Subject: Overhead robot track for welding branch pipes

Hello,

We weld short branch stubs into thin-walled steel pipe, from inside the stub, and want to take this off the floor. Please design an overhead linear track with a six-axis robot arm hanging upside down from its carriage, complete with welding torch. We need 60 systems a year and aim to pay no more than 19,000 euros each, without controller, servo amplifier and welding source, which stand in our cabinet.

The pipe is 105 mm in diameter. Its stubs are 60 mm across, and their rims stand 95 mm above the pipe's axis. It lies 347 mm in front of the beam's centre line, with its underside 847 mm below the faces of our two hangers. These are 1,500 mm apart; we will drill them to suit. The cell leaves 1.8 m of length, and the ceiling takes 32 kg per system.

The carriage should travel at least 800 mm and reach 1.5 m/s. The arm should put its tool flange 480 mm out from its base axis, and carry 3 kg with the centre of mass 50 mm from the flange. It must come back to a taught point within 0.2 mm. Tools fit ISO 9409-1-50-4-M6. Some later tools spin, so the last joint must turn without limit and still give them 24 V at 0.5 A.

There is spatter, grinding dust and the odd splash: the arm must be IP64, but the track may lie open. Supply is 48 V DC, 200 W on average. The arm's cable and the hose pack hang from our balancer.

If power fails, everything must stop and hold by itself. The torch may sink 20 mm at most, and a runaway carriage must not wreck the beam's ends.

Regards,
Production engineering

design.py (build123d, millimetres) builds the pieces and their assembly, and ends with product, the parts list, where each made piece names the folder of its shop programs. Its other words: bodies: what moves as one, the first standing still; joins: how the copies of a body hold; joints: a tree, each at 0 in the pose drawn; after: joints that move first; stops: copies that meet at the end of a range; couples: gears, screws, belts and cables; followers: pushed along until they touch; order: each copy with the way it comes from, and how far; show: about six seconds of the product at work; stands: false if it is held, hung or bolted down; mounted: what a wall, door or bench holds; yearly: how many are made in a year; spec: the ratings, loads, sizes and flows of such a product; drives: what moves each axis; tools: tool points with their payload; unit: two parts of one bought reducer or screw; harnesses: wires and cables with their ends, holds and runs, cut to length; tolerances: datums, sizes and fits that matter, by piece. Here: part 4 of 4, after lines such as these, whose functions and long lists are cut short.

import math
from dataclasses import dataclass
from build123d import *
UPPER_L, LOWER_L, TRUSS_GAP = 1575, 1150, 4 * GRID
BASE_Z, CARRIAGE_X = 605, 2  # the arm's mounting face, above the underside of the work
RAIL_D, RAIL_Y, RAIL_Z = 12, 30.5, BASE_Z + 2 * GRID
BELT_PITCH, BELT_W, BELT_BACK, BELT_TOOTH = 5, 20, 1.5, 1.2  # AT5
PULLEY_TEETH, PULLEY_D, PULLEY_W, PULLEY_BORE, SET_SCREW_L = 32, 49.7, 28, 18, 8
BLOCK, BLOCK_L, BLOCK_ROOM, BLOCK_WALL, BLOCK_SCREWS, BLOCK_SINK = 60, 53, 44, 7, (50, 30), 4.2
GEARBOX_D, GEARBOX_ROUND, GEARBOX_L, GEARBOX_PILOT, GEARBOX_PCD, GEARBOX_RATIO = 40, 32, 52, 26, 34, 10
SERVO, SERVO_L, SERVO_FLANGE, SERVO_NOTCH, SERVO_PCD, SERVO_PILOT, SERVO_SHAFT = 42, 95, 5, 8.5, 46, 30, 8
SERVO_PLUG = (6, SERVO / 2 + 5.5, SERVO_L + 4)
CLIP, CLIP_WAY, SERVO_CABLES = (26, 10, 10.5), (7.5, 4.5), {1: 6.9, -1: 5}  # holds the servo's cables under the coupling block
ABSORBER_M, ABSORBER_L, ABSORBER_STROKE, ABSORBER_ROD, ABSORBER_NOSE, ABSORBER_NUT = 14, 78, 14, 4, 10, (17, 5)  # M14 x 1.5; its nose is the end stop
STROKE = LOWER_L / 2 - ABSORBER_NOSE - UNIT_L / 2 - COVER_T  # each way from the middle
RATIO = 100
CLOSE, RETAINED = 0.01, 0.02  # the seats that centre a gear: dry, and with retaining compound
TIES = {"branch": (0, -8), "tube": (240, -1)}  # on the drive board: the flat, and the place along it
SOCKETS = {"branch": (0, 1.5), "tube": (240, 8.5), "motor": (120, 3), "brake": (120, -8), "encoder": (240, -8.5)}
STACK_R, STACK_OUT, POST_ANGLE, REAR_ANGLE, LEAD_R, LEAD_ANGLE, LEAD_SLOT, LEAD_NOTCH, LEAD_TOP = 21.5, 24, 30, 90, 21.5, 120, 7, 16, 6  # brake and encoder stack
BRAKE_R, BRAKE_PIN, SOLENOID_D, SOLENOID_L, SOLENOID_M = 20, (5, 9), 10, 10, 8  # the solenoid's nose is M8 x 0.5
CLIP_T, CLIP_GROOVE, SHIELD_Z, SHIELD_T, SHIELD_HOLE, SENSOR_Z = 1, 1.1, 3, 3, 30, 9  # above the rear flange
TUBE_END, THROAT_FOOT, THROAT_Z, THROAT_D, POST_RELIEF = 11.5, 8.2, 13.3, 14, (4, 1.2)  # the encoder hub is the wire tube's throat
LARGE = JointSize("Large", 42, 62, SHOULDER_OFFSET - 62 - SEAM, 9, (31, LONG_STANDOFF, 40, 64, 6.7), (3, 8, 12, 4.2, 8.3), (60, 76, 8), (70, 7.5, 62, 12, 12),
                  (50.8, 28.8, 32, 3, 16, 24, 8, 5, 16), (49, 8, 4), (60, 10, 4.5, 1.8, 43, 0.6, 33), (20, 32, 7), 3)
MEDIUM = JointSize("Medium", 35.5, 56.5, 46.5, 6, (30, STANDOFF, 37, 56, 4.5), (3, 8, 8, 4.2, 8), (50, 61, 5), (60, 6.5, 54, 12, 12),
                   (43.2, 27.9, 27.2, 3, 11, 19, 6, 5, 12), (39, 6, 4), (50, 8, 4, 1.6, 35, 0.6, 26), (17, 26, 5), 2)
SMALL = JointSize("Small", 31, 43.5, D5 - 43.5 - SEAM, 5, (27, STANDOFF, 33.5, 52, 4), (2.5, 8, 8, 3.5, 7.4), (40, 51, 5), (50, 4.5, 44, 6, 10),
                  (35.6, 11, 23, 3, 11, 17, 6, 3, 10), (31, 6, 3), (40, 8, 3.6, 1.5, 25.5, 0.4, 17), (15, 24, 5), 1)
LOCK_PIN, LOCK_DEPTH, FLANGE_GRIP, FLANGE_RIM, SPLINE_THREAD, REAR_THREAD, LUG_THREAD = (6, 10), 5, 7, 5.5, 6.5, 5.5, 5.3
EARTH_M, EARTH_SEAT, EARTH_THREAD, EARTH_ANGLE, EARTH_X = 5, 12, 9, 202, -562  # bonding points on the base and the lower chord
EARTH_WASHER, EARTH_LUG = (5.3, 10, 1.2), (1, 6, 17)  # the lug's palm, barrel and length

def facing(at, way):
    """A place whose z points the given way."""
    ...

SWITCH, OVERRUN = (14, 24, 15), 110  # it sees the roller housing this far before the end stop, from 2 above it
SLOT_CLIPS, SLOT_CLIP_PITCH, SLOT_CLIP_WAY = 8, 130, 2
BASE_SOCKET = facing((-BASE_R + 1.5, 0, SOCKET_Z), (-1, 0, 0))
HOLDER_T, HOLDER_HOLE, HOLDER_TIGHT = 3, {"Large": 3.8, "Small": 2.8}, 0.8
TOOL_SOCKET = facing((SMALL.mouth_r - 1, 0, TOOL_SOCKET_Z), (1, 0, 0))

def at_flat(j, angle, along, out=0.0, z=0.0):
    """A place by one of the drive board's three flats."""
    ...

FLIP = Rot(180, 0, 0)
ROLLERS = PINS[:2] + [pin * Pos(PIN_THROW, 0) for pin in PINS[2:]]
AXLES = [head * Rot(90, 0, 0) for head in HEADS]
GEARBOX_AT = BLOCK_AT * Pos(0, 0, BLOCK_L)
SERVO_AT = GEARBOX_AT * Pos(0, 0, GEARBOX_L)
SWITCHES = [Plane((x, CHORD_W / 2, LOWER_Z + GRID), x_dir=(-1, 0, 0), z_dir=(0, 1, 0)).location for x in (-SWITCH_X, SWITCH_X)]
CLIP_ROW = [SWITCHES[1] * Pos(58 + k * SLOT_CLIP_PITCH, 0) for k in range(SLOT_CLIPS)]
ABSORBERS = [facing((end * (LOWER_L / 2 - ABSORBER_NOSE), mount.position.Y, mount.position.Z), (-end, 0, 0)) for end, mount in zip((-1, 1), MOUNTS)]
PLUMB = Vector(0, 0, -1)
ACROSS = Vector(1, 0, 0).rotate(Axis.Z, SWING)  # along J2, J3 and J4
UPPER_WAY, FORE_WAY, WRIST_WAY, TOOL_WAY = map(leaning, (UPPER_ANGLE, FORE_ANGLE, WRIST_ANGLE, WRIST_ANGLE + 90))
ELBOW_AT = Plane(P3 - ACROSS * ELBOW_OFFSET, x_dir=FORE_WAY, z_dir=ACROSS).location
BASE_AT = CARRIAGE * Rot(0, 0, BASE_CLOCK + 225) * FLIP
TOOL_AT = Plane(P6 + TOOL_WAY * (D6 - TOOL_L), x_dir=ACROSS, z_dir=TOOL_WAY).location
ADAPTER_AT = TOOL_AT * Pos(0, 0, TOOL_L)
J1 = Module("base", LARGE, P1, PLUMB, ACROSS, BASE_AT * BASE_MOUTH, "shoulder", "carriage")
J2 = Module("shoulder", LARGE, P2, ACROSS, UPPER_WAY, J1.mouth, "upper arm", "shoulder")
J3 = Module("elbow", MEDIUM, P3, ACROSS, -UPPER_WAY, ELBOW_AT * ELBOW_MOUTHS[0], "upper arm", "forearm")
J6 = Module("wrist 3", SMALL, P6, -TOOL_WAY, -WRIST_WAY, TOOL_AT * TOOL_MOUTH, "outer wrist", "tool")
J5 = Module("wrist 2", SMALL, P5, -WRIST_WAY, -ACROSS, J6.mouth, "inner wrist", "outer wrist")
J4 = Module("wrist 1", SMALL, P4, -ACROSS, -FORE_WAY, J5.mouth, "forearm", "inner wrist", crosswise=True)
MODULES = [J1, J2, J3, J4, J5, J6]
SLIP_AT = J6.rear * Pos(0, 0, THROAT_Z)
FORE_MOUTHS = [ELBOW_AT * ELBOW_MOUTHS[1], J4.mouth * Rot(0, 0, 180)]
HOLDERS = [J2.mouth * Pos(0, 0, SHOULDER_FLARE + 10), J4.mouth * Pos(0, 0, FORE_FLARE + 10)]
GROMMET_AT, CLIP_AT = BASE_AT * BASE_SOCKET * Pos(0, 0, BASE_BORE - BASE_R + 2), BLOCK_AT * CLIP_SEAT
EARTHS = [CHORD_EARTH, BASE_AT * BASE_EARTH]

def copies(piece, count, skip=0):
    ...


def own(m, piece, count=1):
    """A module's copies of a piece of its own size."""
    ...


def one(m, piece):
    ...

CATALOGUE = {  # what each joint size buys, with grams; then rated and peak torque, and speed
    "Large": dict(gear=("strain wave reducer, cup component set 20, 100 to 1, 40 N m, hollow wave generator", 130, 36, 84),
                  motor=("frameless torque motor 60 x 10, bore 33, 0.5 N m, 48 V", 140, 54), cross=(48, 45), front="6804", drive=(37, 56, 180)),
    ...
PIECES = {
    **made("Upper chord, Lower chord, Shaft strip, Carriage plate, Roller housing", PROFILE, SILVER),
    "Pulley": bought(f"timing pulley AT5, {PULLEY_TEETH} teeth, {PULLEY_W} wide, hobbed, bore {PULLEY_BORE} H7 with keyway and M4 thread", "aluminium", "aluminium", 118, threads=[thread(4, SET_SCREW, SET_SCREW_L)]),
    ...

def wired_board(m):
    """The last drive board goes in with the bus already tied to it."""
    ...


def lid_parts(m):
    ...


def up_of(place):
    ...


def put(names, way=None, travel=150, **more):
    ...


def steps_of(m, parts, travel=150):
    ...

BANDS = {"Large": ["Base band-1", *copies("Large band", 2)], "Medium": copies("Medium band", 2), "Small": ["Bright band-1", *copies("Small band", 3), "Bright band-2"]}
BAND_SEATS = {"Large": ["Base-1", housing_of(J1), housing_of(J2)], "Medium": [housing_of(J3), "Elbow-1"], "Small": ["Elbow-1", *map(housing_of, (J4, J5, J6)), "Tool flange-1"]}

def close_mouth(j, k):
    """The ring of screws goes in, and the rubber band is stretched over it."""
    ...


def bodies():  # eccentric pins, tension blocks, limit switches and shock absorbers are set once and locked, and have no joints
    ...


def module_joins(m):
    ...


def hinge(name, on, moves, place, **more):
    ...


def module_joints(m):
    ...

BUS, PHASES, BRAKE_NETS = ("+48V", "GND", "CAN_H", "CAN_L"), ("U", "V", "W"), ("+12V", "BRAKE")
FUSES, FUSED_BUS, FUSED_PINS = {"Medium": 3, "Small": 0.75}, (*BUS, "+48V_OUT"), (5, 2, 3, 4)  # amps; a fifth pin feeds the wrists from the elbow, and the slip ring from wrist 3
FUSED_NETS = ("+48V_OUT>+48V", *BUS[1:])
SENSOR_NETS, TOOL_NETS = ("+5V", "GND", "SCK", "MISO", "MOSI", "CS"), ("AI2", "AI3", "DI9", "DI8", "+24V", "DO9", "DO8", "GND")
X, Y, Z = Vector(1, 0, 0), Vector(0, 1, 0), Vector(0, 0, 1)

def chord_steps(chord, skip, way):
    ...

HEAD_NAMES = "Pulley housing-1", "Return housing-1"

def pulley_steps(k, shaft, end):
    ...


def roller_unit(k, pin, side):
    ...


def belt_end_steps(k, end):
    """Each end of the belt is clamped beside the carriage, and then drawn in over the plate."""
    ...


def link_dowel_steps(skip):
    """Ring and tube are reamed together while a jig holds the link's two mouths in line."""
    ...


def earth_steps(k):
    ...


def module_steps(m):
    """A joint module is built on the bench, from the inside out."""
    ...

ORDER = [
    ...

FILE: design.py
    put(copies("Strut", 10), -Y), put(copies("Strut screw", 10), -Y),
    {"group": "upper chord", "steps": chord_steps("Upper chord-1", 10, -Z)}, put("@upper chord", Y), put(copies("Strut screw", 10, 10), -Y),
    put(copies("Strut", 10, 10), Y), put(copies("Strut screw", 20, 20), Y), put("Chord cap-1", -X),
    put([*copies("Slot nut", 2, 40), "Earth nut-1", *copies("Slot clip", SLOT_CLIPS)], X, UPPER_L), put(copies("Limit switch", 2), Y), put(copies("Switch screw", 2), Y), *earth_steps(0),
    put(copies("Shaft strip", 2), X, UPPER_L), put("Guide shaft-1", -Y), put("Guide shaft-2", Y),
    {"group": "carriage", "steps": [put("Carriage plate-1"), *roller_unit(0, "Roller pin", -Y), *roller_unit(1, "Eccentric pin", Y), put(copies("Belt anchor", 2), Z),
                                    put(copies("Plate screw", 8) + copies("Anchor screw", 4), -Z), *(put(f"Plate cap-{k}", Y if k > 2 else -Y) for k in range(1, 5))]},
    put("@carriage", X, LOWER_L), put(copies("Roller plug", 4), Z, 30),  # it runs on over the shafts' ends, and its eccentrics are set
    *pulley_steps(0, "Drive shaft", -X), *pulley_steps(1, "Return shaft", X),
    *belt_end_steps(0, -X), *belt_end_steps(1, X), put("Belt-1", in_place="threaded"),  # the belt is threaded before its ends are clamped
    put("Pulley cover-1", -X), put("Pulley cover-2", X),
    put("Coupling-1", -Y),  # clamped to the drive shaft while it lies open; its other hub is clamped through the port
    {"group": "geared motor", "steps": [put("Coupling block-1"), put(["Gearbox-1", "Gearbox output-1", "Gearbox input-1"], -Y), put(copies("Gearbox screw", 4), Y),
                                        put(["Servo motor-1", "Servo shaft-1"], -Y), put(copies("Servo screw", 4), -Y)]},
    put("@geared motor", -Y), put(copies("Block screw", 4), -Y, 220), put("Port plug-1", Z, 30), put("Cable clip-1", -Z), put("Clip screw-1", -Z),
    put(copies("Base dowel", 2), -Z), {"group": "foot", "steps": [put("Base-1"), put("Foot gasket-1", Z)]}, put("@foot", -Z), put(copies("Base screw", 4), -Z),
    {"group": "inlet", "steps": [put("Base socket-1")]},  # its wires are soldered on at the bench
    put("@inlet", up_of(GROMMET_AT)), put("Base grommet-1", -up_of(GROMMET_AT), 15), *earth_steps(1),
    *module_steps(J1), put("@base module", PLUMB), *close_mouth(LARGE, 0),

    *module_steps(J2), put("@shoulder module", ACROSS), *close_mouth(LARGE, 1),
    {"group": "upper link", "steps": [put("Upper arm tube-1"), put("Shoulder ring-1", -UPPER_WAY), put("Elbow ring-1", UPPER_WAY), put("Upper arm cable holder-1", -UPPER_WAY), *link_dowel_steps(0)]},
    put("@upper link", UPPER_WAY), *close_mouth(LARGE, 2),
    *module_steps(J3), put("@elbow module", UPPER_WAY), *close_mouth(MEDIUM, 0),
    {"group": "fore link", "steps": [put("Forearm tube-1"), put("Forearm ring-1", -FORE_WAY), put("Forearm ring-2", FORE_WAY), put("Forearm cable holder-1", FORE_WAY),
                                     *link_dowel_steps(4), put("Elbow-1", -FORE_WAY), *close_mouth(SMALL, 0)]},
    put("@fore link", -ACROSS, 60), *close_mouth(MEDIUM, 1),
    *module_steps(J4), put("@wrist 1 module", FORE_WAY), *close_mouth(SMALL, 1),
    *module_steps(J5), put("@wrist 2 module", ACROSS), *close_mouth(SMALL, 2),
    {"group": "wrist 3 board", "steps": [put(own(J6, "drive board"))]}, *module_steps(J6), put("@wrist 3 module", WRIST_WAY, 30), *close_mouth(SMALL, 3),
    {"group": "tool flange", "steps": [put("Tool flange-1"), put(copies("Board spacer", 2, 36), -TOOL_WAY), put("Tool board-1", -TOOL_WAY), put(copies("Tool board screw", 2), -TOOL_WAY),
                                       put("Tool socket-1", ACROSS), put("Tool dowel-1", TOOL_WAY)]},
    put("@tool flange", TOOL_WAY, 40), *close_mouth(SMALL, 4),
    *(step for m in MODULES for step in steps_of(m, lid_parts, 35)),
    {"group": "torch", "steps": [put("Torch adapter-1"), put(["Torch body-1", "Torch neck-1", "Torch nozzle-1"], TOOL_WAY), put("Torch disc spring-1", -TOOL_WAY), put("Torch nut-1", -TOOL_WAY)]},
    put("@torch", TOOL_WAY), put(copies("Adapter screw", 4), TOOL_WAY, 40),
    put("Pipe-1", -Z)]  # the work is no part of the product


# 48 V, up to 10 A, and the CAN bus come from the cabinet to the base's socket, and pass from drive board to drive board, twisted, inside the earthed arm.
# The cabinet has a 10 A electronic breaker and a braking chopper at 52 V on this rail. At rated torque and speed base and shoulder take 3.9 A each and the elbow 2 A;
# the controller holds wrists and tool to 2.5 A together, behind the elbow's 3 A fuse. Wrist 3 fuses the slip ring at 0.75 A.
# The stop button ramps all seven drives down, then cuts this rail, the servo's supply and its brake, and leaves the rail on the braking resistor.
# Under 35 V each drive board's 12 V converter stops, and with it the gate drivers and the brake solenoid (J4, 0.08 A), whose pin drops into its star wheel.
# The board also makes 5 V for CAN and both encoders (J5) and 3.3 V for its logic; its bridge feeds the motor through J3 (5.3, 3 and 2.7 A at peak torque).
# Behind the slip ring the tool board makes 24 V, 0.6 A for the tool's socket. Base and track each have a 6 mm2 earth lead of their own.
# The track's servo (48 V, 3.3 A, 9.9 A at peak, with encoder and 24 V brake) and limit switches (24 V) have their drive and inputs in the cabinet.
# The cabinet, its cable to the moving base and the torch's hose pack, which hang from a balancer, are left out
LEADS = {  # free lengths of the motor's, the brake's and the encoder's leads
    "base": (64, 75, 58), "shoulder": (64, 75, 58), "elbow": (47, 72, 53), "wrist 1": (83, 92, 52), "wrist 2": (48, 67, 48), "wrist 3": (48, 67, 48)}
PLUG_RISE, BUS_TAIL = {"Large": 22, "Medium": 15, "Small": 14}, {"Large": 52, "Medium": 37, "Small": 37}  # how high the wires loop over a board; from a bus socket to its tie
MOTOR_WIRE = {"Large": ("AWG22", 3.5), "Medium": ("AWG22", 2), "Small": ("AWG24", 1.2)}
COLOURS = ("white", "brown", "green", "yellow", "grey", "pink", "blue", "red")


def spot(place, *offset):
    return list((place * Pos(*offset)).position)


def socket(m, name, **more):
    return {"board": one(m, "drive board"), "ref": f"J{list(SOCKETS).index(name) + 1}", **more}


def lead(on, place, **more):
    return {"on": on, "by": "lead", "at": spot(place), "out": list(up_of(place)), "row": list(Plane(place).y_dir), **more}


def grip(piece, place):
    return {"by": piece, "at": spot(place, 0, 0, HOLDER_T / 2), "along": list(up_of(place))}


def round_flat(m, angle, along, height):
    """The way from under a drive board, past one of its flats, to above it."""
    return [spot(m.board * at_flat(m.size, angle, along, out, z)) for out, z in ((2, -2), (2.2, height - 4), (-1, height))]


def harness(name, after, ends, runs, nets, wires, amps, holds=None, pins=range(1, 9)):
    one_end, other = ends
    return {"name": name, "after": after, "ends": ends, "holds": holds or {}, "runs": runs,
            "wires": [[net, f"{one_end}.{pin}", f"{other}.{k}", wire, current] for k, (pin, net, wire, current) in enumerate(zip(pins, nets, wires, amps), 1)]}


def module_harnesses(m):
    """Motor, brake and encoders to the module's own drive board."""
    board, (gauge, amps), lengths = wired_board(m), MOTOR_WIRE[m.size.name], LEADS[m.name]
    sleeve, coil = m.rear * Rot(0, 0, LEAD_ANGLE) * Pos(LEAD_R, 0, LEAD_TOP), m.rear * Pos(BRAKE_R, 0, SHIELD_Z + SHIELD_T + SOLENOID_L)
    under = ([(-13, 17, 13), (-24, 10, 13), (-27, -10, 12)], [(15, -6, 20), (-10, -13, 19)], [(-22, 5, 20)]) if m.crosswise else ([], [(17, 7, 20), (4, 16, 20)], [(-18, -5, 20)])
    ways = [[*(spot(m.rear, *p) for p in points), *round_flat(m, *SOCKETS[name], height)] for points, name, height in zip(under, ("motor", "brake", "encoder"), (PLUG_RISE[m.size.name], 12, 12))]
    return [harness(f"{m.name} motor", board, {"motor": lead(one(m, "stator"), sleeve), "drive": socket(m, "motor")}, [["motor", lengths[0], *ways[0], "drive"]],
                    PHASES, [f"{gauge} PTFE {colour}" for colour in ("red", "white", "black")], [amps] * 3),
            harness(f"{m.name} brake", board, {"coil": lead(one(m, "Brake solenoid"), coil), "drive": socket(m, "brake")}, [["coil", lengths[1], *ways[1], "drive"]],
                    BRAKE_NETS, ["AWG30 PTFE red", "AWG30 PTFE blue"], [0.08] * 2),
            harness(f"{m.name} encoders", f"@{m.name} magnet", {"sensors": {"board": one(m, "Encoder board"), "ref": "J1"}, "drive": socket(m, "encoder", after=board)}, [["sensors", lengths[2], *ways[2], "drive"]],
                    SENSOR_NETS, [f"AWG32 PTFE {colour}" for colour in COLOURS], [0.12] * 6)]


def bus_wires(gauge):
    pair = "AWG22 PTFE" if gauge == "AWG20" else "AWG28 silicone"  # the large plugs crimp nothing thinner
    return [f"{gauge} silicone red", f"{gauge} silicone black", f"{pair} white", f"{pair} orange"]


def bus_tie(m, name):
    """The bundle is tied under the bridge between a hole and the board's edge."""
    place = m.board * at_flat(m.size, *TIES[name], -1, -2.2 if m.size is LARGE or (m, name) == (J3, "branch") else -1.6)
    return {"tie": one(m, "drive board"), "at": spot(place), "along": list(Plane(place).y_dir)}


def bus_tail(m, name):
    """From a bus socket to its tie: the free length and the way."""
    way = round_flat(m, SOCKETS[name][0], SOCKETS[name][1] - 2, PLUG_RISE[m.size.name])[::-1]
    if (m, name) == (J3, "branch"):  # its plug lies on the board, and the wires turn back over it
        return [74, spot(m.board, -7, 0, 10), spot(m.board, 2, -3, 15), *way]
    return [BUS_TAIL[m.size.name], *way]


def bus_way(m, name):
    """From a tie out of the module, by its wire tube or its branch."""
    j, (angle, along) = m.size, TIES[name]
    if name == "tube":
        return [spot(m.board * at_flat(j, angle, along - 8, -8, -3.5)), spot(m.rear, 0, 0, THROAT_Z), spot(m.at, 0, 0, j.z_gear), spot(m.at, 0, 0, j.z_hub - FLANGE_GRIP)]
    return [spot(m.board * at_flat(j, angle, along - 5, -1, -7)), spot(m.mouth, 9, 4, -9)]


def bus_harness(inner, leaves, outer, enters, length, gauge, amps, between=()):
    """The bus from one drive board to the next."""
    keyed = {"keyed": "white housing toward the base, red toward the tool", "fitted_in_place": True}  # told apart by colour, not by a key
    ends = {"out": socket(inner, leaves, **keyed) if inner else {**lead("Base socket-1", BASE_AT * BASE_SOCKET * Pos(0, 0, -8) * FLIP), "by": "solder", "after": "Base socket-1"}, "in": socket(outer, enters, **keyed)}
    holds = {"first": bus_tie(inner, leaves) if inner else grip("Base grommet-1", GROMMET_AT),
             "last": bus_tie(outer, enters)}
    start, leaving = (bus_tail(inner, leaves), bus_way(inner, leaves)) if inner else ([18], [])
    tail, way = bus_tail(outer, enters), bus_way(outer, enters)
    if outer.crosswise:  # it passes over the encoder stack, and crosses the board
        holds["last"] = grip("Forearm cable holder-1", HOLDERS[1])
        tail, way = [160, spot(outer.board, 10, 2, 15), spot(outer.board, -10, 8, 9), *reversed(round_flat(outer, 120, 10.5, 9)), spot(outer.rear, 0, -9, 20), spot(outer.rear, 25, -9, 16)], []
    laid = f"@{outer.name} module"
    if outer is J6:  # it is tied in on the bench, and plugged to wrist 2 once the module is on
        ends["out"]["after"] = holds["first"]["after"] = laid
        laid = one(outer, "drive board")
    if "middle" in between:  # it is tied in on the bench, and then drawn through the upper arm
        holds["first"]["after"] = one(inner, "drive board")
        holds["middle"] = grip("Upper arm cable holder-1", HOLDERS[0])
    through = {"via": ["first", length, *leaving, *between, *reversed(way), "last"], "cover": "twisted"}
    nets, pins = (FUSED_NETS, FUSED_PINS) if inner is J3 else (BUS, (1, 2, 3, 4))
    return harness(f"bus to {outer.name}", laid, ends, [["out", *start, "first"], through, ["last", tail[0], *reversed(tail[1:]), "in"]],
                   nets, bus_wires(gauge), [amps, amps, 0.05, 0.05], holds, pins)


def servo_cable(name, side, plug_kind, kind, cores, to_clip, to_end):
    """From an angled plug along the motor and under the drive head, and on to the cabinet."""
    plug, clip = SERVO_AT * Pos(side * SERVO_PLUG[0], *SERVO_PLUG[1:]), CLIP_AT * Pos(side * CLIP_WAY[0], 0, CLIP_WAY[1])
    way = [spot(SERVO_AT, 26 + 24 * side, 12 * side - 22, SERVO_L - 20), spot(GEARBOX_AT, 16 + 10 * side, -BLOCK / 2 - 3, GEARBOX_ROUND)]
    return {"name": name, "after": "Cable clip-1", "holds": {"clip": {"by": "Cable clip-1", "at": spot(clip), "along": [0, 1, 0]}},
            "ends": {"motor": {"on": "Servo motor-1", **plug_kind, "at": spot(plug), "out": [0, -1, 0], "exit": [0.8, 0, -0.6] if side > 0 else [0.3, 0, -1]},
                     "cabinet": {"by": "open", "at": list(clip.position + (0, 80, -12)), "out": [0, -1, 0]}},
            "runs": [["motor", to_clip, *way, "clip", to_end, "cabinet"]],
            "cables": [{"kind": kind, "d": SERVO_CABLES[side], "from": "motor", "to": "cabinet",
                        "cores": [[net, str(k), str(k), "green-yellow" if net == "PE" else COLOURS[k - 1], amps] for k, (net, amps) in enumerate(cores.items(), 1)]}]}


def switch_cable(k, way):
    """It is clipped along the chord's upper rear slot."""
    lane = SLOT_CLIP_WAY * (-1) ** k
    holds = {f"clip {n}": {"by": f"Slot clip-{n}", "at": spot(place, 0, lane, 3), "along": [1, 0, 0]} for n, place in enumerate(CLIP_ROW, 1) if f"clip {n}" in way}
    ends = {"switch": lead(f"Limit switch-{k}", SWITCHES[k - 1] * facing((SWITCH[0] / 2, 0, 3), (1, 0, 0))),
            "cabinet": {"by": "open", "at": spot(CLIP_ROW[-1], 30, lane, 40), "out": [0, -1, 0]}}
    cores = [[net, pin, pin, colour, 0.02] for net, pin, colour in (("+24V", "1", "brown"), ("0V", "2", "blue"), (f"LIMIT{k}", "3", "black"))]
    return {"name": f"limit switch {k}", "after": "Switch screw-2", "ends": ends, "holds": holds, "runs": [["switch", *way, "cabinet"]],
            "cables": [{"kind": "3x0.14 grey cable", "d": 3, "from": "switch", "to": "cabinet", "cores": cores}]}


def earth_lead(name, k, body):
    place = EARTHS[k] * Pos(0, 0, EARTH_WASHER[2])
    ends = {"lug": {"on": f"Earth screw-{k + 1}", "drawn": f"Earth lug-{k + 1}", "by": f"ring M{EARTH_M}", "at": spot(place, EARTH_LUG[2], 0, EARTH_LUG[1] / 2), "out": list(Plane(place).x_dir)},
            "cabinet": {"by": "open", "body": body, "at": spot(place, EARTH_LUG[2] + 18, 0, EARTH_LUG[1] / 2), "out": list(-Plane(place).x_dir)}}
    return harness(name, f"Earth screw-{k + 1}", ends, [["lug", 18.2, "cabinet"]], ["PE"], ["6 mm2 flex green-yellow"], [0])


HARNESSES = [
    *(made_up for m in MODULES for made_up in module_harnesses(m)),
    bus_harness(None, None, J1, "tube", 245, "AWG20", 10, [spot(BASE_AT, -12, 0, 14), spot(BASE_AT, 0, 0, 45)]),
    bus_harness(J1, "branch", J2, "tube", 202, "AWG20", 8.4),
    bus_harness(J2, "branch", J3, "branch", 80, "AWG20", 4.5, ["middle", 165]),
    bus_harness(J3, "tube", J4, "branch", 310, "AWG24", 2.5, [spot(ELBOW_AT, 6, 0, 8), spot(FORE_MOUTHS[0])]),
    bus_harness(J4, "tube", J5, "branch", 160, "AWG24", 2),
    bus_harness(J5, "tube", J6, "branch", 148, "AWG24", 1.7),
    harness("bus to slip ring", wired_board(J6), {"out": socket(J6, "tube", fitted_in_place=True), "ring": lead("Slip ring core-1", SLIP_AT * Pos(0, 0, 2))},
            [["out", *bus_tail(J6, "tube"), "tie", 34, bus_way(J6, "tube")[0], "ring"]], FUSED_NETS, bus_wires("AWG28"), [0.35, 0.35, 0.05, 0.05], {"tie": bus_tie(J6, "tube")}, FUSED_PINS),
    harness("bus to tool", "@wrist 3 module", {"ring": lead("Slip ring case-1", SLIP_AT * Pos(0, 0, -16) * FLIP), "in": {"board": "Tool board-1", "ref": "J1"}},
            [["ring", 104, bus_way(J6, "tube")[-1], "in"]], BUS, bus_wires("AWG28"), [0.35, 0.35, 0.05, 0.05]),
    harness("tool socket", "Tool socket-1", {"board": {"board": "Tool board-1", "ref": "J2"}, "socket": lead("Tool socket-1", TOOL_AT * TOOL_SOCKET * Pos(0, 0, -5) * FLIP)},
            [["board", 16, "socket"]], TOOL_NETS, [f"AWG30 PTFE {colour}" for colour in COLOURS], [0.6 if net in TOOL_NETS[4:] else 0.01 for net in TOOL_NETS]),
    servo_cable("servo power", 1, {"by": "push-pull 4", "amps": 10, "mm2": 0.75}, "4x0.75 screened grey cable", dict.fromkeys((*PHASES, "PE"), 3.3), 240, 82),
    servo_cable("servo feedback", -1, {"by": "M8 6"}, "6x0.14 screened grey cable", {**dict.fromkeys(("+5V", "0V", "DATA+", "DATA-"), 0.1), "BRAKE+": 0.25, "BRAKE-": 0.25}, 236, 82),
    switch_cable(1, [57.5, f"clip {SLOT_CLIPS}", 54]),
    switch_cable(2, [52, *(step for k in range(1, SLOT_CLIPS - 1) for step in (f"clip {k}", SLOT_CLIP_PITCH + 1)), f"clip {SLOT_CLIPS - 1}", SLOT_CLIP_PITCH + 1, spot(SWITCHES[0], 0, 8, 4), f"clip {SLOT_CLIPS}", 54]),
    earth_lead("track earth", 0, "truss"), earth_lead("arm earth", 1, "carriage")]


def held(*seats):
    """Round seats as radius, level and band."""
    return {"general": "ISO 2768-mK", "features": [{"at": [0, r, z], "size": band, "ra": 0.8} for r, z, band in seats]}


def gear_seats(j):
    """The chain that centres the flexspline in the circular spline."""
    housings = [f"{j.name} housing"] + ["Cross housing"] * (j is SMALL)
    return {**dict.fromkeys(housings, held((j.bore_r, j.z_skirt, "H7"))),
            f"{j.name} motor housing": held((j.bore_r - RETAINED / 2, j.z_gear, "h6"), (j.spline[0] / 2, j.z_skirt + 2, "H6"), (j.front[1] / 2, j.z_web - 2, "H6")),
            f"{j.name} bearing spacer": held((j.bore_r - CLOSE / 2, j.z_skirt - 2, "h6"), *[(j.cross[1] / 2, j.z_cross - 2, "H6")] * (j is not LARGE)),
            f"{j.name} output hub": held(((j.cross[0] - RETAINED) / 2, j.z_cross - 1, "h6"), ((j.cup[4] - CLOSE) / 2, j.z_cup + 1, "h6"))}


LINKS = [["Shoulder ring", "Upper arm tube"], ["Elbow ring", "Upper arm tube"], ["Forearm ring", "Forearm tube"]]
TOLERANCES = {**gear_seats(LARGE), **gear_seats(MEDIUM), **gear_seats(SMALL),
              "together": [*LINKS, ["Carriage plate", "Roller housing"], ["Cross housing", "Small motor housing"], *([f"{name} housing", f"{name} motor housing"] for name in CATALOGUE)]}
STRIKERS = copies("End cover", 2, 2)  # the rear roller housing's covers meet the shock absorbers
AXES = ["track", *(m.name for m in MODULES)]
CYCLE = [  # seconds, then the seven axes
    (0.4, 0, 4, -5, 3.5, -8, 8, -8.5),  # welds the first stub from inside
    (0.4, 0, 4.5, -14, 12, -22, 9.5, -5.5),
    (0.3, 0, -0.5, 2, -4, -2, -1, -1),
    (0.5, 0, -1, -12.5, -10, -23, -2.5, -2),  # lifts the torch out
    (1.2, 300, -22, -24.5, 12, -14, 2.5, 9.5),  # runs to the second stub
    (0.5, 300, -21.5, -14, 17.5, 1.5, 4.5, 11),
    (0.3, 300, -20, -16, 23, 5.5, 5.5, 11.5),  # welds it
    (0.4, 300, -22, -24.5, 32, -4.5, -0.5, 18),
    (0.3, 300, -21.5, -14, 17.5, 1.5, 4.5, 11),
    (0.5, 300, -22, -24.5, 12, -14, 2.5, 9.5),
    (1.7, -250, 35, -20, -10, -30, 40, 180)]  # runs back and turns the torch aside

product = {
    "name": "Overhead linear track with inverted six-axis welding robot arm",
    "yearly": 60,
    "pieces": PIECES,
    "bodies": bodies(),
    "joins": [
        ["Chord cap-1", "Upper chord-1", "press"], ["Port plug-1", "Coupling block-1", "press"], ["Tool dowel-1", "Tool flange-1", "press"],
        ["Coupling-1", "Drive shaft-1", "clamp"], ["Coupling-1", "Gearbox output-1", "clamp"], ["Gearbox input-1", "Servo shaft-1", "clamp"],
        ["Shoulder ring-1", "Upper arm tube-1", "glue"], ["Elbow ring-1", "Upper arm tube-1", "glue"], ["Forearm ring-1", "Forearm tube-1", "glue"], ["Forearm ring-2", "Forearm tube-1", "glue"],
        ["Upper arm cable holder-1", "Shoulder ring-1", "press"], ["Forearm cable holder-1", "Forearm ring-2", "press"], ["Base grommet-1", "Base-1", "press"],
        ["Slip ring case-1", one(J6, "wire tube"), "glue"], ["Slip ring core-1", "Slip ring stay-1", "glue"],
        # A shaft strip is slid into its slot, and clamped flat to the chord against a gauge while wicking adhesive cures in the gap
        *(join for k in (1, 2) for join in ([f"Shaft strip-{k}", "Lower chord-1", "glue"], [f"Guide shaft-{k}", f"Shaft strip-{k}", "press"], [f"Base dowel-{k}", "Carriage plate-1", "press"],
                                            [f"Pulley cover-{k}", HEAD_NAMES[k - 1], "press"])),
        *(join for k in (1, 2, 3, 4) for join in ([f"Plate cap-{k}", "Carriage plate-1", "press"], [f"Roller plug-{k}", f"Roller housing-{(k + 1) // 2}", "press"],
                                                  [f"Carriage dowel-{k}", f"Roller housing-{(k + 1) // 2}", "press"], [f"Wiper-{k}", f"End cover-{k}", "glue"])),
        *([pin, ring, "press"] for k, ring in enumerate(("Shoulder ring-1", "Elbow ring-1", *copies("Forearm ring", 2))) for pin in copies("Link dowel", 2, 2 * k)),
        *([band, under, "press"] for name, seats in BAND_SEATS.items() for band, under in zip(BANDS[name], seats)),  # they are stretched on
        *([clip, "Lower chord-1", "press"] for clip in copies("Slot clip", SLOT_CLIPS)),  # tight between the slot's lips, and hooked under them
        *(join for m in MODULES for join in module_joins(m))],
    "joints": [
        {"name": "track", "type": "slide", "on": "truss", "moves": "carriage", "at": [CARRIAGE_X, 0, RAIL_Z], "axis": [1, 0, 0], "range": [-STROKE - CARRIAGE_X, STROKE - CARRIAGE_X],
         "after": {"shoulder": -12.5, "elbow": -10, "wrist 1": -23}},  # the torch is first lifted out of the work
        *(joint for m in MODULES for joint in module_joints(m)),
        hinge("drive pulley", "truss", "drive pulley", AXLES[0]), hinge("return pulley", "truss", "return pulley", AXLES[1] * FLIP), hinge("servo rotor", "truss", "servo rotor", SERVO_AT),
        *(hinge(f"roller {k}", "carriage", f"roller {k}", place) for k, place in enumerate(ROLLERS, 1)),
        *({"name": f"absorber {k}", "type": "slide", "on": "truss", "moves": f"absorber {k}", "at": spot(place), "axis": list(-up_of(place)), "range": [0, ABSORBER_STROKE]}
          for k, place in enumerate(ABSORBERS, 1))],
    "followers": [{"joint": f"absorber {k}", "between": [f"Absorber rod-{k}", cover], "toward": -1} for k, cover in enumerate(STRIKERS, 1)],
    "stops": [{"joint": "track", "at": end * STROKE - CARRIAGE_X, "between": [cover, absorber]} for end, cover, absorber in zip((-1, 1), STRIKERS, copies("Shock absorber", 2))],
    "couples": [
        {"follows": "drive pulley", "drive": "track", "ratio": 360 / (PULLEY_TEETH * BELT_PITCH), "between": ["Pulley-1", "Belt clamp-1"], "belt": "Belt-1"},
        {"follows": "return pulley", "drive": "drive pulley", "between": ["Pulley-2", "Pulley-1"], "belt": "Belt-1"},
        {"follows": "servo rotor", "drive": "drive pulley", "ratio": GEARBOX_RATIO, "between": ["Gearbox input-1", "Gearbox output-1"], "unit": True},
        *({"follows": f"roller {k}", "drive": "track", "between": [f"Roller-{k}", f"Guide shaft-{(k + 1) // 2}"], "friction": True} for k in (1, 2, 3, 4)),
        *({"follows": f"{m.name} rotor", "drive": m.name, "ratio": RATIO if m.size is LARGE else -RATIO, "between": [one(m, "wave generator"), one(m, "flexspline")], "unit": True} for m in MODULES)],
    "drives": [
        # 18 kg at 1500 mm/s hold 20 J: the drive stops them in 60 mm, the brake alone leaves 5 J after the overrun, and an absorber takes 30 J
        {"joint": "track", "by": ["Servo motor-1", "Servo shaft-1"], "rated": 116, "peak": 340, "speed": 1500, "brake": True},
        *({"joint": m.name, "by": [one(m, "stator"), one(m, "rotor")], **dict(zip(("rated", "peak", "speed"), CATALOGUE[m.size.name]["drive"])), "brake": True} for m in MODULES)],
    "tools": [{"on": "Tool flange-1", "at": list(ADAPTER_AT.position), "payload_kg": 3}],  # with its centre of mass up to 50 mm from the flange; 2 kg at 100 mm
    "order": ORDER,
    "harnesses": HARNESSES,
    "tolerances": TOLERANCES,
    "show": [{"move": dict(zip(AXES, pose)), "seconds": seconds} for seconds, *pose in CYCLE],
    "stands": False,
    "mounted": ["Upper chord-1", "Pipe-1"],  # the chord hangs by its top slots and the pipe lies in a fixture; hangers and fixture are left out
    # Only the arm is sealed to IP64; the track's belt and guide lie open
    "spec": {"grams": 27300, "volts": 48, "watts": 200, "ip": 64},
}
